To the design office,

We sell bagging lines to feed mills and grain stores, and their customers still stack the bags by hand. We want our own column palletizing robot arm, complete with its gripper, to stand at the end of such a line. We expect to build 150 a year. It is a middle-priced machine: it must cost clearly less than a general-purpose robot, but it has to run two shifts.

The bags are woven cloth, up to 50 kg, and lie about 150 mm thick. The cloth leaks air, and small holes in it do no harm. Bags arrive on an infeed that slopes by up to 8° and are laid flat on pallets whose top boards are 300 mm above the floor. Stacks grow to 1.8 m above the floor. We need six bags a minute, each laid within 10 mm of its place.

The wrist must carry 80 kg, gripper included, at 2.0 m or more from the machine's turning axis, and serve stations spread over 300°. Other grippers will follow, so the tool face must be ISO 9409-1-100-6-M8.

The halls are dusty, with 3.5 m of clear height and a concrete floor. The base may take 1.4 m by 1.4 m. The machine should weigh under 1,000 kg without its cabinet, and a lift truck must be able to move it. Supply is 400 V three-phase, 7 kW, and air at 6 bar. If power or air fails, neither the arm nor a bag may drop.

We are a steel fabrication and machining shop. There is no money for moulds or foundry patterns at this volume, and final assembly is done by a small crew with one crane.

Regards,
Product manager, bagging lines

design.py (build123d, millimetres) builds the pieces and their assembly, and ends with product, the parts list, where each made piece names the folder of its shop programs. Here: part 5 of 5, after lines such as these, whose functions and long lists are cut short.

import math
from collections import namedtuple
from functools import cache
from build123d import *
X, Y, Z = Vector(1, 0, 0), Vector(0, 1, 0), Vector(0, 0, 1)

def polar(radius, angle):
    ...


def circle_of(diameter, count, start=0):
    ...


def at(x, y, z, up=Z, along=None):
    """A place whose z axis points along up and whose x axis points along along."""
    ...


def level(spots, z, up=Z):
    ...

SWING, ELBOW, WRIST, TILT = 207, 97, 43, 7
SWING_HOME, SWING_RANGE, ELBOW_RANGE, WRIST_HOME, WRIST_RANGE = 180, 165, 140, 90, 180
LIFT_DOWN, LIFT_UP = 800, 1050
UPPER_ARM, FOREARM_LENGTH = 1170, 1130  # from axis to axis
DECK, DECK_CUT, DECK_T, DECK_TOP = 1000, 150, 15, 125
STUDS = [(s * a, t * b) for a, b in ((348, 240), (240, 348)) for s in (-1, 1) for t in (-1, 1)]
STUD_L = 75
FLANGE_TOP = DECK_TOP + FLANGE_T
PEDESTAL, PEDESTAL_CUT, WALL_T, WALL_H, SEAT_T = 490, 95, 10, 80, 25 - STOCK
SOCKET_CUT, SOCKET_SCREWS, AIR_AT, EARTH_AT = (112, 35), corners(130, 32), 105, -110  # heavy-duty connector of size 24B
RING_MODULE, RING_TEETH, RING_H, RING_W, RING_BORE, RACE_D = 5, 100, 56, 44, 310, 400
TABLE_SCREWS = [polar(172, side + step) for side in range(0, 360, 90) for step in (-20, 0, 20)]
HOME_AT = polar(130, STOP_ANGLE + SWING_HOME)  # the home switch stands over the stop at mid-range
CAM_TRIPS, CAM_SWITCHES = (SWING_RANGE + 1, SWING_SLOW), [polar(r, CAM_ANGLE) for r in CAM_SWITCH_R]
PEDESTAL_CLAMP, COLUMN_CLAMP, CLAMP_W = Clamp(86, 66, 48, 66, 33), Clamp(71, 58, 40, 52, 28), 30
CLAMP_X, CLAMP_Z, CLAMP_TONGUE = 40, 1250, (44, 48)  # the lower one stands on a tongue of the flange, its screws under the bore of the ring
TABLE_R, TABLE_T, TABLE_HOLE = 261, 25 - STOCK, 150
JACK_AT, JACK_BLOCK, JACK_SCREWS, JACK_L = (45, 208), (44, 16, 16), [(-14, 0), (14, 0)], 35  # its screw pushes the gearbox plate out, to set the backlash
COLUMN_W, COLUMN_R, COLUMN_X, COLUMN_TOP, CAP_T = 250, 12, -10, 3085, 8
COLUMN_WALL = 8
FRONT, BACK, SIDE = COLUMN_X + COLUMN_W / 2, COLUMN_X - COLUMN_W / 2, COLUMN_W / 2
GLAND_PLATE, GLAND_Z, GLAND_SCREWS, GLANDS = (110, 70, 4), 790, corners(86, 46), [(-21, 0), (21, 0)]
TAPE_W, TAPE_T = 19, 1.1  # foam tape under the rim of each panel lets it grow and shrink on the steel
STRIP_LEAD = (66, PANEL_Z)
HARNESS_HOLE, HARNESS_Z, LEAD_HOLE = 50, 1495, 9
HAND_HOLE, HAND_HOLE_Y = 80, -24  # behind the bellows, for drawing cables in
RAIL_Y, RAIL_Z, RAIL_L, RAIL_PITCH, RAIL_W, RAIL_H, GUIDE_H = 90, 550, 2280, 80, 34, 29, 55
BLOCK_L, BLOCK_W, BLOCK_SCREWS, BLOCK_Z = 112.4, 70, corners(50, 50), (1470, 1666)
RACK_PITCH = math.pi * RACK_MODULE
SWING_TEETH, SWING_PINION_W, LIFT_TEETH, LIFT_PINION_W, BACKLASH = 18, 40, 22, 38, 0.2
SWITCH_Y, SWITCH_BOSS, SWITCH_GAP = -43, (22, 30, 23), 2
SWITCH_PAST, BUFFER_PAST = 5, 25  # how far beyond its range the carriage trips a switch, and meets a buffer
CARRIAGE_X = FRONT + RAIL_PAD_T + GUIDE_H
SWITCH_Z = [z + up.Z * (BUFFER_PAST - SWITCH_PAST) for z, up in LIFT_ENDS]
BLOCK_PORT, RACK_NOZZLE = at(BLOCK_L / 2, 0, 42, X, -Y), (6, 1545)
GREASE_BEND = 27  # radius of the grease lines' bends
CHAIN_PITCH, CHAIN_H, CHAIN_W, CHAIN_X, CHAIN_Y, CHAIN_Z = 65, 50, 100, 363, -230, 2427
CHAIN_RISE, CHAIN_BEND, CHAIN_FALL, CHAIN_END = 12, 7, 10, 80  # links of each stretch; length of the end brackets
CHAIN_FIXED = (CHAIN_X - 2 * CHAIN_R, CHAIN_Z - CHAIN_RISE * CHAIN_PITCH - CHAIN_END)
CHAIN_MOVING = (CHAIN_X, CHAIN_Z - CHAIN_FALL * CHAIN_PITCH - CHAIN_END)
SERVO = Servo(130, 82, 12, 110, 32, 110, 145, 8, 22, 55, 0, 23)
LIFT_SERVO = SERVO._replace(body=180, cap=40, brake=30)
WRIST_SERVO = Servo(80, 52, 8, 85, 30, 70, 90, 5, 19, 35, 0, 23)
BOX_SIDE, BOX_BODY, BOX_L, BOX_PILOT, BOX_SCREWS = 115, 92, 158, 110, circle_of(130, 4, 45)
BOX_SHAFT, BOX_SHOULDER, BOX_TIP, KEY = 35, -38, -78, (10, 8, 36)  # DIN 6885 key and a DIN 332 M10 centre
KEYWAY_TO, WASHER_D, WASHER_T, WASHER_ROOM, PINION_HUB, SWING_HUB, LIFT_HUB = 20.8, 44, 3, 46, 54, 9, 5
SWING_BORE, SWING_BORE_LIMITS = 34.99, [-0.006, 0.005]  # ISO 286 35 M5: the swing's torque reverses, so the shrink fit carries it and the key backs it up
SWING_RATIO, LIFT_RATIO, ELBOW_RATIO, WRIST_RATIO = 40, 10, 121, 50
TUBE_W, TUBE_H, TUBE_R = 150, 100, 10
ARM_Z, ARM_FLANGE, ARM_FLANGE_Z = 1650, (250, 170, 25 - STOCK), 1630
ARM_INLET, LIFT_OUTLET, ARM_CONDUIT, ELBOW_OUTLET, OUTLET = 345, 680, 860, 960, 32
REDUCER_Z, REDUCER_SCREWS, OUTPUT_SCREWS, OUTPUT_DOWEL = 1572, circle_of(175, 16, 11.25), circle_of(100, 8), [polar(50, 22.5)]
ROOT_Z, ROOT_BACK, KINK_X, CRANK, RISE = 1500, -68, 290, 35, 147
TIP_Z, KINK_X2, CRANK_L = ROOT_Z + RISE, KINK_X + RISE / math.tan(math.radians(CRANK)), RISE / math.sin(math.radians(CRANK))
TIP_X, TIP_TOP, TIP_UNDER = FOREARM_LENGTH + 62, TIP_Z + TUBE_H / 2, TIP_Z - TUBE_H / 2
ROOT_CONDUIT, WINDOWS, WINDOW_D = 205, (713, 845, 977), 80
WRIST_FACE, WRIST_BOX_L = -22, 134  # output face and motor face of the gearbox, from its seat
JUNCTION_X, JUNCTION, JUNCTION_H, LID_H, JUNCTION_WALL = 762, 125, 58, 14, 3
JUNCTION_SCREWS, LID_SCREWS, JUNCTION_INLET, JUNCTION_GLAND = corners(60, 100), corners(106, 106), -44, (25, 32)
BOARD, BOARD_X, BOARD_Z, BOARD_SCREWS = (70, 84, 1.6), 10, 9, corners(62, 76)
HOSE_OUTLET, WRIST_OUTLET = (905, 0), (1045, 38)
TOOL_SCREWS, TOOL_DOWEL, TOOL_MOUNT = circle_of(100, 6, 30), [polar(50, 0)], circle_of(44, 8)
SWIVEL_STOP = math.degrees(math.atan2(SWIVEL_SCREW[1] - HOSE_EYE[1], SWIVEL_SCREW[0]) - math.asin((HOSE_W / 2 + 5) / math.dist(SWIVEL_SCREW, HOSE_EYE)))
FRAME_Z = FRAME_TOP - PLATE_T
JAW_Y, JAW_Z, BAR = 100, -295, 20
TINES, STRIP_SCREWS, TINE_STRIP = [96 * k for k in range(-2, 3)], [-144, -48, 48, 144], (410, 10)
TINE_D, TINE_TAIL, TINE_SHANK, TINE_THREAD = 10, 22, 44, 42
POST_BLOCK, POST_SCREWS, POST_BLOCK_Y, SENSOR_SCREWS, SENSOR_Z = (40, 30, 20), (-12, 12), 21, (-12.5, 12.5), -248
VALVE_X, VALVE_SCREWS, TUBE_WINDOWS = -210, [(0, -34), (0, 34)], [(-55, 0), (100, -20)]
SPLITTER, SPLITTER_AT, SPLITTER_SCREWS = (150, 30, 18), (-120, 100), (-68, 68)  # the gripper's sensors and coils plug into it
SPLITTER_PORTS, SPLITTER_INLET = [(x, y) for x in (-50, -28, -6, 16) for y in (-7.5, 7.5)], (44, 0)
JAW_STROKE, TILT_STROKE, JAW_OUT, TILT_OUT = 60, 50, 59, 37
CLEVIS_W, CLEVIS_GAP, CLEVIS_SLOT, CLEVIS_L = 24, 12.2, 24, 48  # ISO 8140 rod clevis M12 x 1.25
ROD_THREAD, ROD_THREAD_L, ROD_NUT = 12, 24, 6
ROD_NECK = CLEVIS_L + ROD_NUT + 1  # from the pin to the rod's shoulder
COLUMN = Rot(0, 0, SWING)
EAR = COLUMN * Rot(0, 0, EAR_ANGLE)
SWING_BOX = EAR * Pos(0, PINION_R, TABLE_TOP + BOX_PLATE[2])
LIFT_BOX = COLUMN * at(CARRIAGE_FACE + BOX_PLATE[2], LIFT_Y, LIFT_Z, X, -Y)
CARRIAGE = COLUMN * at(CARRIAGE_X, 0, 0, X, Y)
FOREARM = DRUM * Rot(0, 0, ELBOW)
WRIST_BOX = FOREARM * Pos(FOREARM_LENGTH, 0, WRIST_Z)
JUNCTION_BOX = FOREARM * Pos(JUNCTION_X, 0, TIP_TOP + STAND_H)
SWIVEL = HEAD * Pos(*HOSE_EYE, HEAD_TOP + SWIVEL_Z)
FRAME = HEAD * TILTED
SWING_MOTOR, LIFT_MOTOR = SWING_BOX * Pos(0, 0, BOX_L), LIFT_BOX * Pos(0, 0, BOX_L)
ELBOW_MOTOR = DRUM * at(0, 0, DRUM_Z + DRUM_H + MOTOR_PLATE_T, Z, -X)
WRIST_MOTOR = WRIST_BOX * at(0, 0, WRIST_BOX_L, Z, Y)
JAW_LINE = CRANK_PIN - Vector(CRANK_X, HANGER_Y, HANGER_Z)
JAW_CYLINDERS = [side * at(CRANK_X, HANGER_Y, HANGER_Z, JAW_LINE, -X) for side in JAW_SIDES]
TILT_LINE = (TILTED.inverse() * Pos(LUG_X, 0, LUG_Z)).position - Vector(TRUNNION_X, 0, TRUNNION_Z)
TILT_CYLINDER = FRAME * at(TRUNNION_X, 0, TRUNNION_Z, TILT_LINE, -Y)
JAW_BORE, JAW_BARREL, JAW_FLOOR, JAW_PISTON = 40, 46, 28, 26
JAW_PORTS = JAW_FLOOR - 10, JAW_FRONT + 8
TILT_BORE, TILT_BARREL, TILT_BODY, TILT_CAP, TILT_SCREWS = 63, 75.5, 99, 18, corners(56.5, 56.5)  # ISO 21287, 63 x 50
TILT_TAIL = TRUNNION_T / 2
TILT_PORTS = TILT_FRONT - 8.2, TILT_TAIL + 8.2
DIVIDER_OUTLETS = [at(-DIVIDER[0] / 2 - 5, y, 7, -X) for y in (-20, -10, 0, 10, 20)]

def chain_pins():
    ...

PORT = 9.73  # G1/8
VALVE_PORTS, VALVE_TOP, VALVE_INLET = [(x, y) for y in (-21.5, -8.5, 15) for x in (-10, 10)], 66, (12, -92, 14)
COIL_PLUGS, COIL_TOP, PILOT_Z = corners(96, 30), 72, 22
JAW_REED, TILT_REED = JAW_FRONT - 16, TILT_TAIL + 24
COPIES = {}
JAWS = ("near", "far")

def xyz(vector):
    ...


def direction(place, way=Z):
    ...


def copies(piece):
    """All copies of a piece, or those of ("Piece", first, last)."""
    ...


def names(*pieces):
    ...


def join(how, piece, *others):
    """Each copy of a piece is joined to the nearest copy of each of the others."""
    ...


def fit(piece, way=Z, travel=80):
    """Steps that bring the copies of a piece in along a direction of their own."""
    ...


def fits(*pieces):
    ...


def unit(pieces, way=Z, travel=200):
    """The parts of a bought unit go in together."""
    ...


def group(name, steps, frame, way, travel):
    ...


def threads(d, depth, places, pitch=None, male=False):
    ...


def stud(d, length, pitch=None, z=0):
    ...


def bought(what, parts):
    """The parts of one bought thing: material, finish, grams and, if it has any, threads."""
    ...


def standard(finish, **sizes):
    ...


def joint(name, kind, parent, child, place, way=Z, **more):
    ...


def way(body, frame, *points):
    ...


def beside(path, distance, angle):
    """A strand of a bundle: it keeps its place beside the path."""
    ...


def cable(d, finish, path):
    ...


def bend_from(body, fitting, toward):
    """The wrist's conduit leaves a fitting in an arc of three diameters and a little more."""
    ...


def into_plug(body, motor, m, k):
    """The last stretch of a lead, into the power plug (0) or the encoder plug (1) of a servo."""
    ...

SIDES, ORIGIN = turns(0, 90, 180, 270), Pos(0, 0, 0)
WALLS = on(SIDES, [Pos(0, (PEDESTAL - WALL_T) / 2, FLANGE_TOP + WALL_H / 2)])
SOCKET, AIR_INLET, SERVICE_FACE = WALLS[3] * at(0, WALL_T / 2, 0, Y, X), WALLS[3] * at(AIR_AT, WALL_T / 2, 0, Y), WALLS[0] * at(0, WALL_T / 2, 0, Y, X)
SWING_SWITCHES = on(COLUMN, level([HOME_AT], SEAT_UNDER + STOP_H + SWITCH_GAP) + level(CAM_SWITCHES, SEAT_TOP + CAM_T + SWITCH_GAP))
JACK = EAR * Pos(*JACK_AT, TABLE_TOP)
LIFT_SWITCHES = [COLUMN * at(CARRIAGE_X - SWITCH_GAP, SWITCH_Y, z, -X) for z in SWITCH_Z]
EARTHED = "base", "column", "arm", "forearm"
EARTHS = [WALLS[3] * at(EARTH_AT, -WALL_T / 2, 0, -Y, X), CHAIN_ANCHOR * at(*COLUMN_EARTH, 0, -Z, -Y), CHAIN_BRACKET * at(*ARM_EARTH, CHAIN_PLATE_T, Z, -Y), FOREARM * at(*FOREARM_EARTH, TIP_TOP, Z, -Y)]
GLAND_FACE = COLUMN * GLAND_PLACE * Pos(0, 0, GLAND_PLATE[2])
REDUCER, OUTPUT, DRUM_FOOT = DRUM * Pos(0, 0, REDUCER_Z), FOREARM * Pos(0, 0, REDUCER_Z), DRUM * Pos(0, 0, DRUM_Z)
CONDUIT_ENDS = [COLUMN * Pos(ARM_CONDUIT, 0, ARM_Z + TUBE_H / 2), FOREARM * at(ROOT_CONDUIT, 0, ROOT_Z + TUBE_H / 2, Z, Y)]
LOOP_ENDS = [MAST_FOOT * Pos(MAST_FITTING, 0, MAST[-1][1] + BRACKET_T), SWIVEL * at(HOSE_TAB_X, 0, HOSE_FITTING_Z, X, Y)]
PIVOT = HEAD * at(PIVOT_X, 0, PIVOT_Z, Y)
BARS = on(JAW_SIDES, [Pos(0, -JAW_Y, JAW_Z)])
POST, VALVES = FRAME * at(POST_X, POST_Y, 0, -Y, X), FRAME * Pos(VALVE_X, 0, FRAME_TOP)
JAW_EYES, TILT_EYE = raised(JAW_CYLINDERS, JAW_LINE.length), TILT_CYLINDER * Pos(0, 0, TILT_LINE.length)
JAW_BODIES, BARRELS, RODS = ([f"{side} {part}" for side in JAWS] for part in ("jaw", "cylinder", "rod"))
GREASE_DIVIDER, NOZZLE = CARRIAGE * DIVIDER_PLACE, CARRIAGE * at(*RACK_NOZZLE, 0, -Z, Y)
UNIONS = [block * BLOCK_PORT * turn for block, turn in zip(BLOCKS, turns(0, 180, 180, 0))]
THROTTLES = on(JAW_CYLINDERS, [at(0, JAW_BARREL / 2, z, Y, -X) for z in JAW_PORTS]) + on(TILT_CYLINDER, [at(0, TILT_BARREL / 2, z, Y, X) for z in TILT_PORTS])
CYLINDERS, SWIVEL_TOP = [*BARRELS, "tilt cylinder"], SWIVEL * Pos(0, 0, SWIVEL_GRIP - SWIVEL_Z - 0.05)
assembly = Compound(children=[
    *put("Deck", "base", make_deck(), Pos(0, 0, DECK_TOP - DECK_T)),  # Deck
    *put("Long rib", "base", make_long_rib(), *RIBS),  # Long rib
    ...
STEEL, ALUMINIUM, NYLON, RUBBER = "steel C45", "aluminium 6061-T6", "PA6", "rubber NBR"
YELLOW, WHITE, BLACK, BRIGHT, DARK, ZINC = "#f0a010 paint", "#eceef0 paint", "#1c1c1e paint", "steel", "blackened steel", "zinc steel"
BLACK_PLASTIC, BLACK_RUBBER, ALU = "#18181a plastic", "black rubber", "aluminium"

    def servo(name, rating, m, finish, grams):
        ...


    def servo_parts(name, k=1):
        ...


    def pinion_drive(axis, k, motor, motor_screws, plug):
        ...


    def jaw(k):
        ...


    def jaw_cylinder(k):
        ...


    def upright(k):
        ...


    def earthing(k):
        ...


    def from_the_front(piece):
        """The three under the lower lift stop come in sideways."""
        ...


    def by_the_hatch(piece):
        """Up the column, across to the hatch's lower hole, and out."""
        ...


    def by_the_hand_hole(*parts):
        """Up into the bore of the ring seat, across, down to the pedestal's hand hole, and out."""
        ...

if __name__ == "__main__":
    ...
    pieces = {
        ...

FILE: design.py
        # Screws are of class 10.9 or better and are set with medium threadlocker; the earth screws go dry onto masked, bare steel.
        **standard(DARK, Pedestal_bolt=f"ISO4017 M16x{STUD_L}", Pedestal_washer="ISO7089 M16", Pedestal_nut="ISO4032 M16", Socket_screw="ISO4762 M4x12", Stop_screw="ISO4762 M12x50", Ring_screw="ISO4762 M12x50",
                   Table_washer="ISO7089 M12", Table_screw="ISO4762 M12x45", Stop_lug_screw="ISO4762 M16x20", Skirt_screw="ISO7380 M5x10", Rail_screw="ISO4762 M8x30", Rack_screw="ISO4762 M8x35",
                   Pocket_screw="ISO4762 M8x16", Gland_plate_screw="ISO4762 M5x12", Chain_screw="ISO7380 M6x16", Holder_screw="ISO7380 M6x12", Gearbox_plate_screw="ISO4762 M10x30",
                   Gearbox_screw="ISO4762 M8x20", End_screw="ISO7380 M10x20", Motor_screw="ISO4762 M8x25", Block_screw="ISO4762 M8x25", Cover_screw="ISO7380 M5x10", Arm_screw="ISO4762 M10x40",
                   Drum_screw="ISO4762 M6x8", Column_screw="ISO4762 M6x8", Reducer_screw="ISO4762 M8x30", Motor_plate_screw="ISO4762 M8x40", Hub_screw="ISO4762 M10x45", Box_screw="ISO4762 M4x8", Board_screw="ISO4762 M3x8",
                   Lid_screw="ISO4762 M4x16", Mast_screw="ISO4762 M5x10", Wrist_screw="ISO4762 M6x16", Wrist_motor_screw="ISO4762 M5x16", Tool_flange_screw="ISO4762 M6x16", Head_screw="ISO4762 M8x25",
                   Pivot_block_screw="ISO4762 M6x25", Pivot_set_screw="ISO4026 M6x8", Lug_screw="ISO4762 M6x25", Swivel_screw="ISO4762 M6x16", Upright_screw="ISO4762 M6x25", Leg_screw="ISO4762 M6x25",
                   Brace_screw="ISO4762 M5x20", Trunnion_screw="ISO4762 M6x25", Hanger_screw="ISO4762 M6x14", Post_block_screw="ISO4762 M6x30", Post_screw="ISO4762 M5x20", Sensor_screw="ISO4762 M3x20",
                   Valve_screw="ISO4762 M5x35", Strip_screw="ISO4762 M5x30", Crank_screw="ISO4762 M6x25", Input_gear_screw="ISO4762 M6x60", Striker_screw="ISO4762 M8x30",
                   Pedestal_clamp_screw="ISO4762 M6x75", Column_clamp_screw="ISO4762 M6x65", Hatch_screw="ISO7380 M5x10", Divider_screw="ISO4762 M5x25", Heel_screw="ISO4762 M5x35", Splitter_screw="ISO4762 M4x25",
                   Service_screw="ISO7380 M5x10", Jack_block_screw="ISO4762 M6x30", Jack_screw=f"ISO4762 M8x{JACK_L}", Trunnion_flange_screw="ISO4762 M8x30"),
        **standard(BRIGHT, Ring_dowel="ISO2338 10x24", Table_dowel="ISO2338 10x24", Arm_dowel="ISO2338 10x32", Hub_dowel="ISO2338 8x32", Head_dowel="ISO2338 8x20", Tine_nut="ISO4032 M10", Earth_screw="ISO4762 M5x8",
                   Foot_dowel="ISO2338 5x16"),
        "Hub O-ring": {"bought": "ORING 66x2.5"}, "Case O-ring": {"bought": "ORING 160x1.5"}, "Plate O-ring": {"bought": "ORING 130x1.5"},
        **bought("tinned ring terminal M5 for 6 mm2", {"Earth lug": ("copper", "tin", 2)}),
        **bought("toothed lock washer DIN 6798 A 5.3", {"Earth lock washer": ("spring steel", ZINC, 0.2)}),
        **bought("lock nut M12 x 1 for a proximity switch", {"Switch nut": ("brass C360", "nickel", 4, threads(12, 4, [Pos(0, 0, 4)], 1))}),
        **bought("through bolt anchor M16 x 180 with nut and washer", {"Floor anchor": (STEEL, ZINC, 150)}),
        **bought("shoulder screw ISO 7379 10 x 16, M8", {"Jaw pivot screw": (STEEL, BRIGHT, 24, stud(8, 13, z=-16))}),
        **bought("diamond locating pin 6 x 12, hardened, shank r6, head f7", {"Flange dowel": ("tool steel O1", BRIGHT, 2)}),
        **bought("parallel key DIN 6885 A 10 x 8 x 36", {"Pinion key": (STEEL, BRIGHT, 21)}),
        **bought("shaft circlip DIN 471 10 x 1, groove 9.6 x 1.1", {"Hanger circlip": ("spring steel", DARK, 0.4)}),
        **bought("shaft circlip DIN 471 12 x 1, groove 11.5 x 1.1", {name: ("spring steel", DARK, 0.5) for name in ("Pivot circlip", "Clevis circlip")}),
        **bought("shaft circlip DIN 471 32 x 1.5, groove 30.3 x 1.6", {"Swivel circlip": ("spring steel", DARK, 3.5)}),
        **bought("nylon thrust washer 32 x 45 x 1", {"Swivel washer": (NYLON, BLACK_PLASTIC, 1)}),
        **bought("clevis pin 10 x 56 with groove", {"Hanger pin": (STEEL, ZINC, 41)}),
        **bought("clevis pin 12 x 24 with groove", {"Clevis pin": (STEEL, ZINC, 30)}),
        **bought("flanged composite bush 10 x 12 x 12", {"Jaw bush": ("sintered bronze", "bronze", 4)}),
        **bought("flanged composite bush 12 x 14 x 12", {"Pivot bush": ("sintered bronze", "bronze", 5)}),
        **bought("flanged composite bush 20 x 23 x 11.5", {"Trunnion bush": ("sintered bronze", "bronze", 12)}),
        **bought("grease nipple DIN 71412 A M6", {"Grease nipple": (STEEL, ZINC, 3, stud(6, 5.5))}),
        **bought("progressive grease divider with five outlets and its inlet in the mounting face", {"Grease divider": (STEEL, ZINC, 230)}),
        **bought("elbow union M6 for 4 mm grease line", {"Grease union": ("brass C360", "nickel", 9, stud(6, 5))}),
        **bought("rack lubricating nozzle M6 for 4 mm grease line", {"Rack nozzle": ("brass C360", "nickel", 15, stud(6, 5))}),
        **bought("rubber blanking plug for a 22 mm hole", {"Access plug": (RUBBER, "white rubber", 2)}),
        **bought("half of a cable clamp DIN 3015, group 6, bore 48", {"Pedestal clamp": ("PP", BLACK_PLASTIC, 48)}),
        **bought("half of a cable clamp DIN 3015, group 5, bore 40", {"Column clamp": ("PP", BLACK_PLASTIC, 36)}),
        **bought("slit rubber insert 48 x 33 for a cable clamp, 70 Shore A", {"Pedestal clamp insert": (RUBBER, BLACK_RUBBER, 42)}),
        **bought("slit rubber insert 40 x 28 for a cable clamp, 70 Shore A", {"Column clamp insert": (RUBBER, BLACK_RUBBER, 29)}),
        **bought("blank rating plate 88 x 62, self-adhesive", {"Rating plate": ("aluminium 5052-H32", ALU, 12)}),
        **bought(f"double-sided acrylic foam tape {TAPE_W} x {TAPE_T}", {"Panel tape": ("foam", "grey foam", 47)}),
        **bought("shaft seal DIN 3760 A 40 x 62 x 7", {"Shaft seal": (RUBBER, BLACK_RUBBER, 20)}),
        **bought("polyurethane stop pad 20 x 8, 95 Shore A, M6", {"Swing buffer": ("TPU", BLACK_RUBBER, 7, stud(6, 7))}),
        **bought("rubber crane buffer 63 x 50, M10, 200 J", {"Lift buffer": (RUBBER, BLACK_RUBBER, 250, stud(10, 28))}),
        **bought("elastomer crash damper 32 x 48, M10, 560 J over 25 mm", {"Elbow damper": ("TPE", BLACK_RUBBER, 50, stud(10, 10))}),
        **bought("four-point slewing ring, 400 raceway, 100 teeth of module 5", {
            "Outer ring": ("alloy steel 42CrMo4", DARK, 21000), "Inner ring": ("alloy steel 42CrMo4", DARK, 15000, threads(12, 26, level(TABLE_SCREWS, RING_H))),
            "Ring balls": ("bearing steel 100Cr6", BRIGHT, 1350), "Ring seal": (RUBBER, BLACK_RUBBER, 50)}),
        **bought(f"profile rail, size 35, {RAIL_L} long", {"Rail": (STEEL, BRIGHT, 14400)}),
        **bought("ball block for a profile rail of size 35", {"Rail block": (STEEL, BRIGHT, 1450, threads(8, 12, level(BLOCK_SCREWS, GUIDE_H)) + threads(6, 7, [BLOCK_PORT]))}),
        **bought("hardened rack, module 3, 29 x 29 x 1998", {"Rack": (STEEL, DARK, 11600)}),
        **bought("planetary gearbox, size 115, long output on taper roller bearings for 15 kN radial, 40:1 for the column and 10:1 for the lift", {
            "Gearbox housing": (STEEL, "#b9b4a8 paint", 3650, threads(8, 14, level(BOX_SCREWS, 0, -Z))),
            "Gearbox adapter": (ALUMINIUM, "#1d3c8c paint", 1500, threads(8, 16, level(circle_of(SERVO.circle, 4, 45), BOX_L))),
            "Gearbox seal": (RUBBER, BLACK_RUBBER, 35), "Gearbox bearing": ("bearing steel 100Cr6", BRIGHT, 340), "Gearbox input bearing": ("bearing steel 100Cr6", BRIGHT, 110),
            "Gearbox output": ("alloy steel 42CrMo4", BRIGHT, 1550, threads(10, 22, [at(0, 0, BOX_TIP, -Z)])), "Swing planets": (STEEL, BRIGHT, 1200), "Lift planets": (STEEL, BRIGHT, 700),
            "Swing sun gear": (STEEL, BRIGHT, 490), "Lift sun gear": (STEEL, BRIGHT, 440)}),
        **bought("cycloidal reducer, size 80N, 121:1, 784 N m, main bearing for 2150 N m and 4300 at an emergency stop", {
            "Reducer case": (STEEL, DARK, 3000), "Reducer output": (STEEL, BRIGHT, 2700, threads(10, 20, level(OUTPUT_SCREWS, 0, -Z))), "Reducer seal": (RUBBER, BLACK_RUBBER, 40),
            "Reducer bearing": ("bearing steel 100Cr6", BRIGHT, 420), "Cycloid disc": (STEEL, BRIGHT, 750), "Reducer crank": (STEEL, BRIGHT, 270), "Reducer input gear": (STEEL, BRIGHT, 520)}),
        **bought("planetary gearbox with output flange, size 110, 50:1", {
            "Wrist housing": (STEEL, DARK, 2200), "Wrist adapter": (ALUMINIUM, ALU, 500, threads(5, 10, level(circle_of(WRIST_SERVO.circle, 4, 45), WRIST_BOX_L))),
            "Wrist seal": (RUBBER, BLACK_RUBBER, 12), "Wrist bearing": ("bearing steel 100Cr6", BRIGHT, 240), "Wrist input bearing": ("bearing steel 100Cr6", BRIGHT, 33),
            "Wrist output": (STEEL, BRIGHT, 1400, threads(6, 13, level(TOOL_MOUNT, WRIST_FACE, -Z))), "Wrist planets": (STEEL, BRIGHT, 950), "Wrist sun gear": (STEEL, BRIGHT, 340)}),
        **servo("Servo", "400 V, 1.5 kW, 9.55 N m at 1500 rpm, 3000 rpm at most", SERVO, BLACK, (1900, 3000, 2000, 130, 60, 200)),
        **servo("Lift servo", "400 V, 3.1 kW, 15 N m at 2000 rpm, 24 V spring-applied brake of 25 N m", LIFT_SERVO, BLACK, (2700, 4600, 3200, 130, 60, 230, 1800)),
        **servo("Wrist servo", "400 V, 0.75 kW, 2.39 N m at 3000 rpm", WRIST_SERVO, "#3a3b3e paint", (650, 760, 780, 40, 35, 90)),
        **bought("keyed M23 power plug, 8 poles, 630 V 20 A", {"Power plug": ("zinc", BLACK_PLASTIC, 90, threads(23, 10, [Pos(0, 0, 10)], 1))}),
        **bought("keyed M17 encoder plug, 12 poles, 60 V", {"Signal plug": ("zinc", BLACK_PLASTIC, 45, threads(17, 10, [Pos(0, 0, 10)], 1))}),
        **bought("heavy-duty panel connector, size 24B, 500 V, six modules: 3 x 40 A, 12 x 16 A, 51 x 10 A, and earth", {"Base socket": ("aluminium A380", "grey paint", 380)}),
        **bought("inductive proximity switch M12 x 1, 4 mm, 24 V PNP", {"Proximity switch": ("brass C360", "nickel", 30, stud(12, 54, 1, 55))}),
        **bought("photoelectric sensor, 24 V PNP", {"Load sensor": ("PBT-GF30", BLACK_PLASTIC, 20)}),
        **bought("sensor and actuator splitter box, 24 V, eight M8 ports and a 12-pole M12 connector, IP67", {
            "Splitter box": ("PBT-GF30", BLACK_PLASTIC, 110, threads(8, 8, level(SPLITTER_PORTS, SPLITTER[2]), 1) + threads(12, 8, level([SPLITTER_INLET], SPLITTER[2]), 1))}),
        **bought("keyed M8 plug, 3 poles", {"Sensor plug": (NYLON, BLACK_PLASTIC, 5, stud(8, 6, 1))}),
        **bought("keyed M12 plug, 12 poles", {"Gripper plug": (NYLON, BLACK_PLASTIC, 15, stud(12, 6, 1))}),
        **bought("LED status strip, 24 V 12 W, self-adhesive", {"Light strip": ("silicone", "#e8cf2a plastic", 130)}),
        **bought("junction box 125 x 125 x 72, IP65", {
            "Junction box": ("ABS", BLACK_PLASTIC, 190, threads(3, 7, level([(BOARD_X + x, y) for x, y in BOARD_SCREWS], BOARD_Z)) + threads(4, 12, level(LID_SCREWS, JUNCTION_H))
                             + threads(16, JUNCTION_WALL, [at(JUNCTION / 2, *JUNCTION_GLAND, X)], 1.5)), "Junction lid": ("ABS", BLACK_PLASTIC, 80)}),
        **bought("cable gland M16 x 1.5", {"Cable gland": (NYLON, BLACK_PLASTIC, 7, stud(16, 8, 1.5))}),
        **bought("conduit fitting M36 x 1.5", {"Elbow conduit fitting": (NYLON, BLACK_PLASTIC, 45, stud(36, 10, 1.5))}),
        **bought("conduit fitting M25 x 1.5", {"Wrist conduit fitting": (NYLON, BLACK_PLASTIC, 18, stud(25, 8, 1.5))}),
        **bought("rubber grommet 50 x 8", {"Column grommet": (RUBBER, BLACK_RUBBER, 7)}),
        **bought("rubber grommet 50 x 5", {"Inlet grommet": (RUBBER, BLACK_RUBBER, 6)}),
        **bought("rubber grommet 32 x 5", {"Outlet grommet": (RUBBER, BLACK_RUBBER, 4)}),
        **bought("rubber grommet 14 x 5", {"Box grommet": (RUBBER, BLACK_RUBBER, 1)}),
        **bought("cable drag chain 35 x 78, radius 150, with end brackets and strain-relief combs", {"Cable chain": (NYLON, BLACK_PLASTIC, 2400), "Chain end": (NYLON, BLACK_PLASTIC, 110)}),
        **bought("pleated way cover, 270 x 106, 54 folds, 175 to 2160 long", {"Lower bellows": ("fabric", "#141416 fabric", 1300)}),
        **bought("pleated way cover, 270 x 106, 56 folds, 180 to 2240 long", {"Upper bellows": ("fabric", "#141416 fabric", 1500)}),
        **bought("bulkhead push-in union for 10 mm hose, M20 x 1.5", {"Air union": ("brass C360", "nickel", 50, stud(20, WALL_T, 1.5))}),
        **bought("valve island with two 5/2 double-solenoid valves, 24 V 3 W, and twin outlets for the jaws", {"Valve island": (ALUMINIUM, "#8d9094 paint", 750)}),
        **bought("one-way flow control G1/8 for 6 mm tube, with a pilot-operated check valve and a release button", {"Check valve": ("PBT-GF30", "#1f8f6a plastic", 40, stud(PORT, 5, 0.907))}),
        **bought("one-way flow control G1/8 for 6 mm tube, with a 4 mm branch", {"Flow control": ("PBT-GF30", "#1f8f6a plastic", 28, stud(PORT, 5, 0.907))}),
        **bought("round air cylinder 40 x 60 with reed switch", {
            "Jaw cylinder": ("stainless steel 304", "stainless steel", 575, threads(PORT, 7, [at(0, JAW_BARREL / 2, z, Y) for z in JAW_PORTS], 0.907)),
            "Jaw rod": (STEEL, "chrome", 265, stud(ROD_THREAD, ROD_THREAD_L, 1.25, JAW_LINE.length - ROD_NECK + ROD_THREAD_L))}),
        **bought("ISO 21287 air cylinder 63 x 50 with a rod 25 longer and a reed switch", {
            "Tilt cylinder": (ALUMINIUM, ALU, 910, threads(PORT, 7, [at(0, TILT_BARREL / 2, z, Y) for z in TILT_PORTS], 0.907) + threads(8, TILT_CAP, level(TILT_SCREWS, TILT_TAIL, -Z))),
            "Tilt rod": (STEEL, "chrome", 300, stud(ROD_THREAD, ROD_THREAD_L, 1.25, TILT_LINE.length - ROD_NECK + ROD_THREAD_L))}),
        **bought("ISO 15552 trunnion flange, bore 63", {"Trunnion flange": (STEEL, ZINC, 850)}),
        **bought("rod clevis ISO 8140 M12 x 1.25 with lock nut", {"Rod clevis": (STEEL, ZINC, 125, threads(ROD_THREAD, CLEVIS_L + ROD_NUT - CLEVIS_SLOT, [Pos(0, 0, -CLEVIS_SLOT)], 1.25))}),
    }
    pieces["Deck"]["threads"] = threads(16, DECK_T, level(STUDS, DECK_T))
    pieces["Servo rotor"]["threads"] = threads(6, 18, [at(0, 0, -SERVO.shaft_l, -Z)])
    pieces["Tine"]["threads"] = threads(TINE_D, TINE_THREAD, [at(-TINE_TAIL, 0, 0, -X)], male=True)

    pieces["Switch boss"]["threads"] = threads(12, SWITCH_BOSS[2], [Pos(0, 0, SWITCH_BOSS[2])], 1)
    pieces["Turntable"]["threads"] = threads(12, TABLE_T, level([HOME_AT, *CAM_SWITCHES], TABLE_T), 1)
    pieces["Tine strip"]["threads"] = threads(TINE_D, TINE_STRIP[1], [Pos(x, 0, TINE_STRIP[1]) for x in TINES])

    bodies = {"base": []}
    for copy in (copy for found in COPIES.values() for copy in found):
        bodies.setdefault(copy.body, []).append(copy.name)

    joins = [
        *join("weld", "Long rib", "Deck"), *join("weld", "Cross rib", "Deck"), *join("weld", "Leg plate", "Deck", "Foot"), *join("weld", "Leg gusset", "Leg plate", "Foot"),
        *[link for wall_name in ("Pedestal wall", "Socket wall", "Service wall", "Corner wall") for link in join("weld", wall_name, "Pedestal flange", "Ring seat")],
        *join("weld", "Column tube", "Turntable", "Column cap", "Rack pad", "Chain anchor"), *join("weld", "Column rib", "Column tube", "Turntable"),
        *join("weld", "Rail pad", "Column tube"), *join("weld", "Lift stop", "Column tube"), *join("weld", "Stop gusset", "Lift stop", "Column tube"),
        *join("weld", "Switch boss", "Column tube"), *join("weld", "Guard floor", "Ear guard"),
        *join("weld", "Arm tube", "Arm flange", "Elbow drum", "Chain bracket"), *join("weld", "Arm gusset", "Arm tube", "Arm flange"), *join("weld", "Drum rib", "Arm tube", "Elbow drum"),
        *join("weld", "Root tube", "Elbow hub", "Crank tube", "Forearm nose", "Knee plate"), *join("weld", "Wrist tube", "Crank tube", "Forearm nose", "Knee plate", "Wrist pad", "Box stand", "Stand rib"),
        *join("weld", "Knee plate", "Crank tube"), *join("weld", "Crank doubler", "Crank tube"),
        *join("weld", "Switch cam", "Ring seat"), *join("weld", "Damper block", "Arm tube"), *join("weld", "Elbow lug", "Root tube", "Elbow hub"),
        *join("press", "Swing pinion", "Gearbox output"), *join("press", "Lift pinion", "Gearbox output"),  # warmed and shrunk on
        *join("press", "Foot dowel", "Frame plate"), *join("press", "Flange dowel", "Tool flange"), *join("press", "Access plug", "Turntable"),
        *join("press", "Ring dowel", "Ring seat"), *join("press", "Table dowel", "Inner ring"), *join("press", "Arm dowel", "Carriage plate"), *join("press", "Hub dowel", "Elbow hub"),
        *join("press", "Head dowel", "Head plate"), *join("press", "Shaft seal", "Motor plate"), *join("press", "Pivot bush", "Upright"),
        *join("press", "Jaw bush", "Gripper leg"), *join("press", "Trunnion bush", "Trunnion block"),
        *join("snap", "Pivot circlip", "Pivot shaft"), *join("snap", "Hanger circlip", "Hanger pin"), *join("snap", "Clevis circlip", "Clevis pin"), *join("snap", "Swivel circlip", "Swivel bush"),
        *join("glue", "Panel tape", "Column tube", "Side panel"),  # an elastic bond
        *join("glue", "Light strip", "Column tube"), *join("glue", "Rating plate", "Column tube"),
        *join("glue", "Lower bellows", "Bellows holder", "Bellows frame"), *join("glue", "Upper bellows", "Bellows holder", "Bellows frame"),  # stuck-on hook-and-loop tape, which opens for service
    ]

    ring_ratio, lift_turn, swivel_ends = RING_TEETH / SWING_TEETH, 360 / (LIFT_TEETH * RACK_PITCH), [-180 - SWIVEL_STOP, SWIVEL_STOP]
    joints = [
        joint("swing", "hinge", "base", "column", ORIGIN, range=[SWING_HOME - SWING + s * SWING_RANGE for s in (-1, 1)]),
        joint("lift", "slide", "column", "arm", COLUMN * Pos(CARRIAGE_X, 0, ARM_Z), range=[-LIFT_DOWN, LIFT_UP]),
        joint("elbow", "hinge", "arm", "forearm", REDUCER, range=[s * ELBOW_RANGE - ELBOW for s in (-1, 1)]),
        joint("wrist", "hinge", "forearm", "head", WRIST_BOX, range=[WRIST_HOME - WRIST + s * WRIST_RANGE for s in (-1, 1)]),  # at mid-range the hose's eye points ahead
        joint("swivel", "hinge", "head", "swivel", SWIVEL, range=swivel_ends),
        joint("swing pinion", "hinge", "column", "swing pinion", SWING_BOX), joint("swing rotor", "hinge", "column", "swing rotor", SWING_MOTOR),
        joint("lift pinion", "hinge", "arm", "lift pinion", LIFT_BOX), joint("lift rotor", "hinge", "arm", "lift rotor", LIFT_MOTOR),
        joint("elbow rotor", "hinge", "arm", "elbow rotor", ELBOW_MOTOR), joint("wrist rotor", "hinge", "forearm", "wrist rotor", WRIST_MOTOR),
        joint("frame", "hinge", "head", "frame", PIVOT), joint("tilt cylinder", "hinge", "frame", "tilt cylinder", TILT_CYLINDER, X),
        joint("tilt", "slide", "tilt cylinder", "tilt rod", TILT_CYLINDER, range=[-TILT_OUT, TILT_STROKE - TILT_OUT]),
        *[j for k, side in enumerate(JAWS) for j in (
            joint(JAW_BODIES[k], "hinge", "frame", JAW_BODIES[k], BARS[k], X), joint(BARRELS[k], "hinge", "frame", BARRELS[k], JAW_CYLINDERS[k], X),
            joint(f"{side} grip", "slide", BARRELS[k], RODS[k], JAW_CYLINDERS[k], range=[-JAW_OUT, JAW_STROKE - JAW_OUT]))],
    ]

    frame_steps = (fit("Frame plate") + fit("Foot dowel", Z, 20) + fit("Gripper leg", -Y) + fit("Leg screw") + fit("Leg brace", -Y) + fits("Brace screw") + fit("Jaw bush", Z, 20) + fit("Cylinder hanger") + fit("Hanger screw")
                   + fit("Post block") + fit("Post block screw") + fit("Sensor post", Y, 280) + fits("Post screw", "Load sensor", "Sensor screw", "Valve island", "Valve screw", "Splitter box", "Splitter screw", "Sensor plug", "Gripper plug")
                   + group("tilt cylinder", unit(["Tilt cylinder", "Tilt rod"]) + fit("Trunnion flange", -Z) + fits("Trunnion flange screw", ("Check valve", 3), ("Flow control", 3))
                           + fit("Trunnion bush", -Z, 20) + fit("Trunnion block", Z, 20), FRAME, -Z, 250)
                   + fit("Trunnion screw") + fit(("Rod clevis", 3)) + jaw_cylinder(1) + jaw_cylinder(2) + jaw(1) + jaw(2))
    gripper_steps = (fits("Head plate", "Head dowel", "Centring disc") + fit("Pivot block", -Z) + fit("Pivot block screw") + fit("Tilt lug", -Y) + fit("Lug screw")
                     + fits("Swivel plate", "Swivel screw", "Swivel washer", "Hose bracket", "Swivel bush") + fit("Swivel circlip", -Z, 10) + fit(("Wrist conduit fitting", 2)) + fit("Pivot shaft", Z, 180) + fit("Pivot set screw"))
    order = [
        *fit("Deck"), *fit("Long rib", -Y), *fit("Cross rib", -Y), *fit("Leg plate"), *fit("Leg gusset", X), *fit("Foot", -Z, 20), *fits("Pedestal bolt", "Floor anchor"),
        *group("pedestal", fit("Pedestal flange") + fits("Pedestal wall", "Socket wall", "Service wall") + fit("Corner wall", Y) + fits("Ring seat", "Switch cam") + fit("Swing stop", -Y, 180) + fit("Stop screw") + fit("Swing buffer", Z, 20)
               + fits("Air union", *earthing(1), "Ring dowel"), ORIGIN, Z, 200),
        *fits("Pedestal washer", "Pedestal nut"), *unit(["Outer ring", "Inner ring", "Ring balls", "Ring seal"]), *fits("Ring screw", "Table dowel"),
        *group("column", fits("Turntable", "Column tube", "Column cap") + fit("Column rib", X) + fits("Rack pad", "Rail pad") + fit("Lift stop", X) + fit("Stop gusset", X) + fit("Switch boss") + fit("Chain anchor", X)
               + fit("Stop lug screw") + fit("Skirt", -Z) + group("guard", fit("Ear guard") + fit("Guard floor", -Z), EAR, Y, 150) + fit("Skirt screw"), ORIGIN, Z, 200),
        *from_the_front("Table washer"), *from_the_front("Table screw"), *fits("Rail", "Rail screw", "Rack", "Rack screw"),
        *group("jack", fits("Jack block", "Jack screw"), JACK, Z, 80), *fit("Jack block screw"), *pinion_drive("Swing", 1, servo_parts("Servo", 1), (1, 4), 1),
        *fit("Fork pocket", Y), *fit("Pocket screw", Z, 180), *fits("Gland plate", "Gland plate screw", ("Cable gland", 1, 2), "Column grommet", "Lift buffer"),
        *fit(("Proximity switch", 1, 2), -Z), *fits(("Switch nut", 1, 2), *earthing(2), ("Grease nipple", 1, 3), "Access plug"),
        *by_the_hatch(("Proximity switch", 3, 5)), *by_the_hatch(("Switch nut", 3, 5)), *fits("Rating plate", "Column screw"),
        *fit(("Panel tape", 1)), *fit(("Panel tape", 2), -Z), *fit(("Side panel", 1)), *fit(("Side panel", 2), -Z), *fit(("Light strip", 1)), *fit(("Light strip", 2), -Z),
        *[step for k, up in enumerate((X, -X, X, -X), 1) for step in fit(("Rail block", k), up, 1500)], *fit("Grease union", Z, 20),
        *group("carriage", fits("Carriage plate", "Grease divider", "Divider screw", "Rack nozzle", ("Grease nipple", 4)), CARRIAGE, Z, 80), *fits("Block screw", "Arm dowel"),
        *fit(("Carriage cover", 1)), *fit(("Carriage cover", 2), -Z), *fit("Bellows frame", X, 150), *fits("Striker screw", "Cover screw"), *pinion_drive("Lift", 2, servo_parts("Lift servo"), (9, 12), 3),
        *group("upper arm", fit("Arm flange") + fit("Arm tube", X) + fit("Arm gusset", -Y) + fit("Elbow drum", X, 250) + fit("Drum rib", Y) + fit("Chain bracket", X) + fit("Damper block", -Z) + fit("Elbow damper", Z, 20)
               + fits("Inlet grommet", ("Outlet grommet", 1, 2), ("Elbow conduit fitting", 1), "Drum screw", *earthing(3), "Plate O-ring") + fit("Case O-ring", -Z)
               + unit(["Reducer case", "Reducer output", "Reducer seal", "Reducer bearing", "Cycloid disc", "Reducer crank"], -Z) + fits("Reducer screw", "Motor plate", "Motor plate screw", "Shaft seal")
               + group("elbow motor", unit(servo_parts("Servo", 2)) + fit("Reducer input gear", -Z) + fit("Input gear screw"), ELBOW_MOTOR, Z, 150) + fit(("Motor screw", 5, 8), Z, 160) + fits(("Power plug", 2), ("Signal plug", 2)), COLUMN, X, 300),
        *fit("Arm screw"),
        *group("forearm", fits("Root tube", "Elbow hub", "Elbow lug") + fit("Crank tube", X) + fit("Wrist tube", X) + fits("Forearm nose", "Knee plate", "Crank doubler") + fit("Wrist pad", -Z) + fit("Stand rib", Y) + fit("Box stand", -Z)
               + fits(("Outlet grommet", 3, 4), ("Elbow conduit fitting", 2), *earthing(4)) + fit("Box grommet", Z, 120) + fit(("Grease nipple", 5), Z, 120)
               + fits("Junction box", "Box screw", ("Cable gland", 3, 4), "Terminal board", "Board screw", "Junction lid", "Lid screw", "Conduit mast", "Mast screw", ("Wrist conduit fitting", 1))
               + unit(["Wrist housing", "Wrist adapter", "Wrist seal", "Wrist bearing", "Wrist input bearing", "Wrist sun gear", "Wrist output", "Wrist planets"], -Z) + fit("Wrist screw")
               + unit(servo_parts("Wrist servo")) + fit("Wrist motor screw", Z, 130) + fits(("Power plug", 4), ("Signal plug", 4))
               + group("tool flange", fits("Tool flange", "Flange dowel"), ORIGIN, -Z, 80) + fits("Tool flange screw", "Hub dowel", "Hub O-ring"), ORIGIN, -Z, 150),
        *fit("Hub screw", Z, 150),
        *group("gripper head", gripper_steps, ORIGIN, -Z, 80), *fit("Head screw"),
        *upright(1), *upright(2), *fit("Pivot circlip", Z, 10),
        *group("gripper frame", frame_steps, FRAME, -Z, 200), *fit("Upright screw", Z, 40), *fit(("Clevis pin", 3), Z, 45), *fit(("Clevis circlip", 3), -Z, 10),
        *unit(["Cable chain", "Chain end"], -Y, 150), *fit("Chain screw"),
        # The harness is drawn in here, and its clamps and covers are shut over it
        *fits("Base socket", "Socket screw"), *by_the_hand_hole(("Pedestal clamp", 1), "Pedestal clamp insert", ("Pedestal clamp", 2)), *by_the_hatch("Pedestal clamp screw"),
        *fit(("Column clamp", 1), Z, 350), *fit("Column clamp insert", X, 350), *fit(("Column clamp", 2), -Z, 350), *fit("Column clamp screw", Z, 350),
        *fits("Service cover", "Service screw", "Hatch cover", "Hatch screw"), *fit("Bellows holder", X), *fit("Holder screw"), *fit("Lower bellows", X, 150), *fit("Upper bellows", X, 150),
    ]

    # The harness: up the bore of the slewing ring, out into the cable chain, along both arms and over the elbow and the wrist
    clamp_z, clamp_x, chain_x = FLANGE_TOP + PEDESTAL_CLAMP.height / 2, BACK + COLUMN_WALL + COLUMN_CLAMP.height / 2, CHAIN_FIXED[0]
    riser = way("base", ORIGIN, (PEDESTAL / 2 - WALL_T - 8, 0, FLANGE_TOP + WALL_H / 2), *[(CLAMP_X + step, 0, clamp_z) for step in (45, 15, -15, -30)], (-28, 0, 186), (-44, 0, 228), (-30, 0, 300), (-12, 0, 370))
    climb = way("column", COLUMN, (0, 0, 620), *[(clamp_x, HAND_HOLE_Y, CLAMP_Z + step) for step in (-120, -15, 15, 45)], (-5, -30, 1430), (chain_x, -80, HARNESS_Z - 5), (chain_x, -SIDE, HARNESS_Z))
    trunk = (climb + way("column", COLUMN, (chain_x, -175, HARNESS_Z + 5), (chain_x, -220, HARNESS_Z + 40))
             + way("column", COLUMN * Pos(0, CHAIN_Y, 0), (chain_x, 0, CHAIN_FIXED[1] + 35), chain_pins()[0], *chain_pins()[CHAIN_RISE - 1 : CHAIN_RISE + CHAIN_BEND + 1])
             + way("arm", COLUMN, (CHAIN_X, CHAIN_Y, CHAIN_MOVING[1] + CHAIN_END), (CHAIN_X, CHAIN_Y, CHAIN_MOVING[1] + 15), (355, -205, 1665), (ARM_INLET, -140, ARM_Z), (ARM_INLET, -TUBE_W / 2, ARM_Z),
                   (362, -22, ARM_Z), (430, 0, ARM_Z), (520, 0, ARM_Z)))
    elbow_conduit = (way("arm", CONDUIT_ENDS[0], (0, 0, 40), (4, 0, 65)) + way("arm", COLUMN, (918, -20, 1816), (1014, -60, 1882), (1130, -90, 1905), (1218, -55, 1890))
                     + way("forearm", FOREARM, (20, -106, 1845), (108, -68, 1780), (171, -21, 1738), (198, -3, 1700)) + way("forearm", CONDUIT_ENDS[1], (0, 0, 105), (0, 0, 40)))
    over_elbow = (way("arm", COLUMN, (760, 0, ARM_Z), (838, 0, 1660)) + way("arm", CONDUIT_ENDS[0], (0, 0, 0)) + elbow_conduit + way("forearm", CONDUIT_ENDS[1], (0, 0, 0))
                  + way("forearm", FOREARM, (ROOT_CONDUIT + 23, 0, 1508), (KINK_X, 0, ROOT_Z + 6), (KINK_X2, 0, TIP_Z - 6), (600, 0, TIP_Z)))
    wrist_conduit = (bend_from("forearm", LOOP_ENDS[0], -X) + way("forearm", FOREARM, (1030, 0, 1903), (FOREARM_LENGTH, 0, 1880))
                     + way("swivel", SWIVEL, (165, 47, 240), (200, 8, 130)) + bend_from("swivel", LOOP_ENDS[1], Y)[::-1])
    over_wrist = (way("forearm", LOOP_ENDS[0], (0, 0, -10)) + wrist_conduit + way("swivel", LOOP_ENDS[1], (0, 0, -10))
                  + way("swivel", SWIVEL, (45, 0, 25), (11, 0, 20)) + way("head", SWIVEL, (0, 0, -3), (-3, 0, -35)))
    to_lift = way("arm", COLUMN, (610, 0, ARM_Z), (668, 0, 1635), (LIFT_OUTLET, 0, ARM_Z - TUBE_H / 2), (LIFT_OUTLET, -25, 1545), (660, -110, 1500), (610, -165, 1482))
    to_elbow = way("arm", COLUMN, (800, 35, ARM_Z), (890, 28, ARM_Z), (948, 5, 1664), (ELBOW_OUTLET, 0, ARM_Z + TUBE_H / 2), (968, 0, 1765), (1000, 0, 1815))
    to_wrist = way("forearm", FOREARM, (800, 30, TIP_Z), (970, 38, TIP_Z), (1032, 38, 1662), (*WRIST_OUTLET, TIP_TOP), (1050, 55, 1745), (1080, 110, 1782), (1115, 120, 1795))
    to_swing = way("column", COLUMN, (40, 184, 760), (80, 178, 673), (122, 178, 560), (138, 215, 527), (146, 280, 548))
    cables = [cable(36, BLACK_PLASTIC, elbow_conduit), cable(22, BLACK_PLASTIC, wrist_conduit)]

    def strand(low, high):
        """A lead of the bundle: its distance and angle from the middle in the pedestal's clamp, and from the column's clamp on."""
        return beside(riser, *low) + beside(trunk, *high)

    for k, (x, _) in enumerate(GLANDS):  # power lead, then encoder lead
        pair = lambda path: beside(path, 5, 180 * k)
        gland = way("column", GLAND_FACE, (x, 25, -65), (x, 0, -20), (x, 0, 0), (x, 0, 18), (x, 0, 30))
        cables += [
            cable((10, 7)[k], BLACK_RUBBER, beside(riser, *[(12, 301), (13.5, 218)][k]) + way("column", COLUMN, (COLUMN_X + x, 35, 600)) + gland + pair(to_swing) + into_plug("column", SWING_MOTOR, SERVO, k)),
            cable((12, 7)[k], BLACK_RUBBER, strand(*[((11, 0), (8.5, 0)), ((3.7, 58), (11, 303))][k]) + pair(to_lift) + into_plug("arm", LIFT_MOTOR, LIFT_SERVO, k)),
            cable((10, 7)[k], BLACK_RUBBER, strand(*[((12, 149), (9.5, 75)), ((13.5, 101), (11, 124))][k]) + pair(to_elbow) + into_plug("arm", ELBOW_MOTOR, SERVO, k)),
            cable((8, 7)[k], BLACK_RUBBER, strand(*[((13, 251), (10.5, 164)), ((13.5, 188), (11, 266))][k]) + beside(over_elbow, 7, 180 * k) + pair(to_wrist) + into_plug("forearm", WRIST_MOTOR, WRIST_SERVO, k)),
        ]
    cables += [
        cable(8, "grey rubber", strand((13, 49), (1.9, 145)) + beside(over_elbow, 7, 90) + way("forearm", JUNCTION_BOX * Pos(JUNCTION_INLET, 0, 0), (-20, 0, -60), (0, 0, -25), (0, 0, 26), (10, 0, 46), (26, 0, 40), (30, 0, 20))),
        cable(7, "grey rubber", way("forearm", JUNCTION_BOX, (38, 20, 14), (44, 24, 28), (JUNCTION / 2, *JUNCTION_GLAND), (90, *JUNCTION_GLAND), (135, 12, 42)) + beside(over_wrist, 5, 0)
              + way("frame", FRAME, (-10, -88, -85), (-35, -55, -118), (-45, 10, -115), (-45, 65, -70), (-60, 92, -45)) + way("frame", copies("Gripper plug")[0].place, (0, 0, 60), (0, 0, 36))),
        cable(10, "#e2261c rubber", way("base", WALLS[3] * at(AIR_AT, -WALL_T / 2, 0, -Y), (0, 0, 0), (0, 0, 40)) + way("base", ORIGIN, (135, -30, clamp_z)) + strand((5.2, 205), (9.5, 218))[1:] + beside(over_elbow, 7, 270)
              + way("forearm", FOREARM, (820, -10, TIP_Z), (890, 0, 1660), (*HOSE_OUTLET, TIP_TOP), (908, 0, 1750)) + beside(over_wrist, 4, 180)
              + way("frame", FRAME, (-65, -100, -62), (-125, -95, -105)) + way("frame", VALVES * Pos(*VALVE_INLET), (25, 0, 1), (0, 0, 0))),
    ]
    leads = [  # the lift's switches, the light strips and the swing's switches
        *[way("column", COLUMN, (20, -20, 440), (50, SWITCH_Y, z - 45), (85, SWITCH_Y, z), (FRONT, SWITCH_Y, z)) + way("column", switch, (0, 0, 62)) for z, switch in zip(SWITCH_Z, LIFT_SWITCHES)],
        *[way("column", COLUMN, (-30, s * 30, 620), (-20, s * 50, 1560), (STRIP_LEAD[0], s * 75, STRIP_LEAD[1]), (STRIP_LEAD[0], s * 105, STRIP_LEAD[1]), (STRIP_LEAD[0], s * SIDE, STRIP_LEAD[1])) for s in (-1, 1)],
        *[way("column", COLUMN, (x / 5, y / 5, 600), (0.6 * x, 0.6 * y, 650), (x, y, 590)) + way("column", switch, (0, 0, 120), (0, 0, 62)) for (x, y), switch in zip([HOME_AT, *CAM_SWITCHES], SWING_SWITCHES)],
    ]
    bond, in_column = strand((14.5, 76), (5.5, 285)), len(riser) + len(climb)
    lugs = [way(body, place, (32, 0, 8), (17, 0, 3.2)) for body, place in zip(EARTHED, EARTHS)]
    cables += [cable(5, "#9bbf1e plastic", path) for path in (  # earth: from the socket to the pedestal, and from link to link past every bearing
        way("base", SOCKET, (-45, 0, -WALL_T - 8), (-55, 0, -34)) + lugs[0], bond[:in_column] + way("column", COLUMN, (60, -150, HARNESS_Z + 20)) + lugs[1], lugs[1][::-1] + bond[in_column + 1 : -6] + lugs[2],
        lugs[2][::-1] + bond[-4:] + beside(over_elbow, 11.5, 135) + way("forearm", FOREARM, (820, 12, TIP_Z), (895, 8, 1660), (HOSE_OUTLET[0], 8, TIP_TOP)) + lugs[3])]
    cables += [cable(4, BLACK_RUBBER, beside(riser, *place) + lead) for place, lead in zip([(10, 75), (8, 98), (5.8, 126), (4.1, 306), (15, 122), (15, 329), (7.7, 268)], leads)]
    (jaw_x, jaw_y), (tilt_x, tilt_y) = TUBE_WINDOWS
    for k, throttle in enumerate(THROTTLES):  # the jaws share a valve
        tilting, shift = k > 3, 8 * (k % 2) - 4
        port_x, port_y = VALVE_PORTS[k]
        arch = way("frame", VALVES, (port_x, port_y, VALVE_TOP), (port_x + 6, port_y, 92), (port_x + 45, port_y + shift, 106 - 4 * k))
        if tilting:
            down = way("frame", FRAME, (-70, shift, -70), (40, tilt_y + shift, -85), (tilt_x - 8, tilt_y + shift, -115), (tilt_x, tilt_y + shift, FRAME_Z), (120, -62, -195 - 15 * (k % 2)), (180, -72, -185 - 45 * (k % 2)))
        else:
            row = 8 * (k // 2) - 4
            down = way("frame", FRAME, (-95, jaw_y + row, -70 + shift), (jaw_x + shift, jaw_y + row, -115), (jaw_x + shift, jaw_y + row, FRAME_Z), (-22 + 2 * row, -12 + 2 * shift, -205))
        cables.append(cable(6, "#dfe3e6 plastic", arch + down + way(CYLINDERS[k // 2], throttle, (42, 0, 7), (20, 0, 9))))
    cables += [cable(4, "#dfe3e6 plastic", way(body, THROTTLES[2 * k + 1], (16, 0, PILOT_Z), (38, 0, PILOT_Z)) + way(body, THROTTLES[2 * k], (38, 0, PILOT_Z), (16, 0, PILOT_Z)))
               for k, body in enumerate(CYLINDERS)]  # the air that opens a jaw, or lowers the frame, also opens its check valve
    sensors = [way("frame", POST, (0, SENSOR_Z + 6, 6), (-12, SENSOR_Z + 45, 8)), *[way(body, place, (0, -27, JAW_REED - 11), (0, -34, JAW_REED - 28)) for body, place in zip(BARRELS, JAW_CYLINDERS)],
               way("tilt cylinder", TILT_CYLINDER, (-16, -37, TILT_REED + 11), (-16, -43, TILT_REED + 45), (-10, -75, TILT_REED + 62))]
    plugs = [way("frame", copy.place, (0, -6, 46), (0, 0, 24)) for copy in copies("Sensor plug")]
    cables += [cable(3, BLACK_RUBBER, start + way("frame", FRAME, (-30, 4 * k - 6, -172), (jaw_x + 14, 4 * k - 6, FRAME_Z), (jaw_x + 8, 4 * k - 2, -120), (-75 - 4 * k, 55, -85), (-92 - 4 * k, 85, -66)) + plugs[4 + k])
               for k, start in enumerate(sensors)]
    cables += [cable(4, BLACK_RUBBER, way("frame", VALVES, (x, y, COIL_TOP), (x, y + 4, COIL_TOP + 16), (x / 3 + 5, 62, COIL_TOP + 14 + 4 * k)) + plugs[k]) for k, (x, y) in enumerate(COIL_PLUGS)]
    outlets = [way("arm", GREASE_DIVIDER * outlet, (0, 0, 0), (0, 0, 8)) for outlet in DIVIDER_OUTLETS]
    across = lambda z, union: way("arm", CARRIAGE, (0, z, -3.5), (42, z, -3.5)) + way("arm", union, (18, 0, 7), (11, 0, 7))  # between the rack and the carriage plate
    curve_into = lambda union, side, turn, dip=0: way("arm", union * Pos(11, 0, 7) * Rot(0, 0, -dip), *[X * y + side * (GREASE_BEND - x) for x, y in (polar(GREASE_BEND, angle) for angle in range(turn, -1, -15))])
    cables += [cable(4, "#dfe3e6 plastic", path) for path in (  # grease lines; those to the two near blocks cross, which gives them room to turn
        outlets[0] + curve_into(UNIONS[1], Z, 165, dip=10), outlets[1] + across(1535, UNIONS[2]), outlets[2] + curve_into(NOZZLE, -Y, 105),
        outlets[3] + across(1601, UNIONS[3]), outlets[4] + curve_into(UNIONS[0], Z, 165))]

    # One bag: down onto it with the jaws open, close, up, over to the pallet, down, open, and up out of the cloth
    cycle = [(0, -500, -40, 0, 0, -TILT_OUT, -JAW_OUT, 1.2), (0, -500, -40, 0, 0, -TILT_OUT, 0, 0.4), (0, -200, -40, 0, 0, 0, 0, 0.8), (100, 500, -130, 90, -50, 0, 0, 2.2),
             (100, 150, -130, 90, -50, -TILT_OUT, 0, 1), (100, 150, -130, 90, -50, -TILT_OUT, -JAW_OUT, 0.4), (100, 280, -130, 90, -50, -TILT_OUT, -JAW_OUT, 0.4)]

    on_hub_end, in_bore = [-(SWING_BORE + PINION_HUB) / 4, 0, SWING_PINION_W + SWING_HUB], [-SWING_BORE / 2, 0, SWING_PINION_W / 2]  # the faces that locate the swing pinion
    product = {
        "name": "Column palletizing robot",
        "yearly": 150,
        "pieces": pieces,
        "bodies": bodies,
        "joins": joins,
        "joints": joints,
        "stops": [{"joint": "lift", "at": travel, "between": [f"Bellows frame-{k}", f"Lift buffer-{k}"]} for k, travel in ((1, -LIFT_DOWN - BUFFER_PAST), (2, LIFT_UP + BUFFER_PAST))]
                 + [{"joint": "swivel", "at": end, "between": ["Hose bracket-1", screw]} for end, screw in zip(swivel_ends, names("Swivel screw"))],
        "loops": [{"between": [rod, lever], "at": xyz(eye.position), "axis": direction(eye, X)} for rod, lever, eye in zip([*RODS, "tilt rod"], [*JAW_BODIES, "head"], [*JAW_EYES, TILT_EYE])],
        "couples": [
            {"follows": "swing pinion", "drive": "swing", "ratio": ring_ratio, "between": ["Swing pinion-1", "Outer ring-1"]},
            {"follows": "swing rotor", "drive": "swing pinion", "ratio": SWING_RATIO, "between": ["Swing sun gear-1", "Swing planets-1"], "unit": True},
            {"follows": "lift pinion", "drive": "lift", "ratio": -lift_turn, "between": ["Lift pinion-1", "Rack-1"]},
            {"follows": "lift rotor", "drive": "lift pinion", "ratio": LIFT_RATIO, "between": ["Lift sun gear-1", "Lift planets-1"], "unit": True},
            {"follows": "elbow rotor", "drive": "elbow", "ratio": ELBOW_RATIO, "between": ["Reducer input gear-1", "Reducer crank-1"], "unit": True},
            {"follows": "wrist rotor", "drive": "wrist", "ratio": WRIST_RATIO, "between": ["Wrist sun gear-1", "Wrist planets-1"], "unit": True},
        ],
        "drives": [
            {"joint": "swing", "by": ["Servo stator-1", "Servo rotor-1"], "rated": 970, "peak": 2600, "speed": 81},
            {"joint": "lift", "by": ["Lift servo stator-1", "Lift servo rotor-1"], "rated": 4200, "peak": 11000, "speed": 690, "brake": True},  # upward; downward the drive gives 100 N at most
            {"joint": "elbow", "by": ["Servo stator-2", "Servo rotor-2"], "rated": 412, "peak": 1029, "speed": 148},
            {"joint": "wrist", "by": ["Wrist servo stator-1", "Wrist servo rotor-1"], "rated": 105, "peak": 300, "speed": 225},
            {"joint": "tilt", "by": ["Tilt cylinder-1", "Tilt rod-1"], "rated": 1750, "peak": 1870, "speed": 200},  # pull and push at 6 bar
            *[{"joint": f"{side} grip", "by": [f"Jaw cylinder-{k}", f"Jaw rod-{k}"], "rated": 630, "peak": 750, "speed": 200} for k, side in enumerate(JAWS, 1)],
        ],
        "tools": [{"on": "Frame plate-1", "at": xyz((FRAME * Pos(0, 0, JAW_Z)).position), "payload_kg": 62}],
        "slings": [[name, "column", "arm"] for name in names("Lower bellows", "Upper bellows", "Cable chain")],
        # Electrics. The cabinet, with its isolator, its four drives and their breakers, its inputs and outputs and its safety relay, plugs into the base socket.
        # The stop button there, or any overtravel switch, brakes the axes, drops the lift brake and takes the torque off all four drives.
        # So does a swing of more than 20 degrees a second while the slow-down switch is over its track.
        # A drive that trips or loses its supply shorts its motor through resistors, so that swing, elbow and wrist do not coast.
        # 400 V, three phases, from the drives, whose current limits give the peaks listed above; the controller caps what they draw together at 6.8 kW:
        #   swing servo, 3.5 A (limit 4.7 A): drive 1, 4 x 1.5 mm2, through a gland in the column
        #   lift servo, 6.5 A (limit 19 A upward, 0.2 A downward; ramps of 4 m/s2 at most, for the elbow's bearing): drive 2, 4 x 2.5 mm2 and a brake pair, through the cable chain
        #     The arm sinks by its own weight, so it leans on a stack with 2 kN at most: 1750 N m at the elbow's bearing, which is rated for 2150. It nears a stack at 200 mm/s,
        #     and the drive stops it, going up or down, as soon as its force departs by 1 kN from what the arm and its load need.
        #   elbow servo, 3.5 A (limit 3.9 A, for its reducer): drive 3, 4 x 1.5 mm2, through the cable chain and the upper arm
        #   wrist servo, 2 A (6 A peak): drive 4, 4 x 0.75 mm2, on through the elbow conduit and the forearm
        # 5 V, 0.2 A from each drive: its encoder, by a screened cable beside the power lead, with a pair from the drive's 3.6 V battery, which keeps the count of turns
        # 24 V, 5 A from the cabinet's supply:
        #   lift brake, 0.9 A: the brake output of drive 2, through the safety relay
        #   the swing's home and slow-down switches, and three overtravel switches (one on the swing, two on the lift), 10 mA each: inputs, a lead each; two light strips, 0.5 A each: outputs, a lead each
        #   four valve coils, 0.13 A each, three reed switches and the load sensor: outputs and inputs, by a 10-core cable to the fused terminal board on the forearm,
        #   through the wrist conduit to the M12 plug on the gripper's splitter box, and by a lead each from its eight ports; the valves hold their state without power
        # Earth: a core in each motor lead, and 6 mm2 from the socket to the earth screws of pedestal, column, upper arm and forearm
        # Air, 6 bar, from the cabinet's service unit, which has a lockable dump valve and a pressure switch that stops the robot under 5.5 bar: a 10 mm hose from the union
        # in the pedestal to the valve island, and 6 mm tubes to the flow controls. The check valves keep the jaws shut and the frame up if the supply or a tube fails.
        "cables": cables,
        "order": order,
        "tolerances": {"Swing pinion": {"datums": [on_hub_end, in_bore], "features": [{"at": in_bore, "size": SWING_BORE_LIMITS, "ra": 0.4}]}},
        "show": [{"move": dict(zip(("swing", "lift", "elbow", "wrist", "swivel", "tilt", "near grip", "far grip"), (*pose, grip, grip))), "seconds": seconds} for *pose, grip, seconds in cycle],
        "carries": [{"on": names("Tine"), "newtons": 500}],
        "stands": False,
        "mounted": names("Foot", "Floor anchor"),
        "spec": {
            "grams": 780000,  # an estimate, from the masses of the links
            "volts": 400,
            "watts": 7000,
            "mates": [["Tool flange-1", "PCD 100"]],
        },
    }
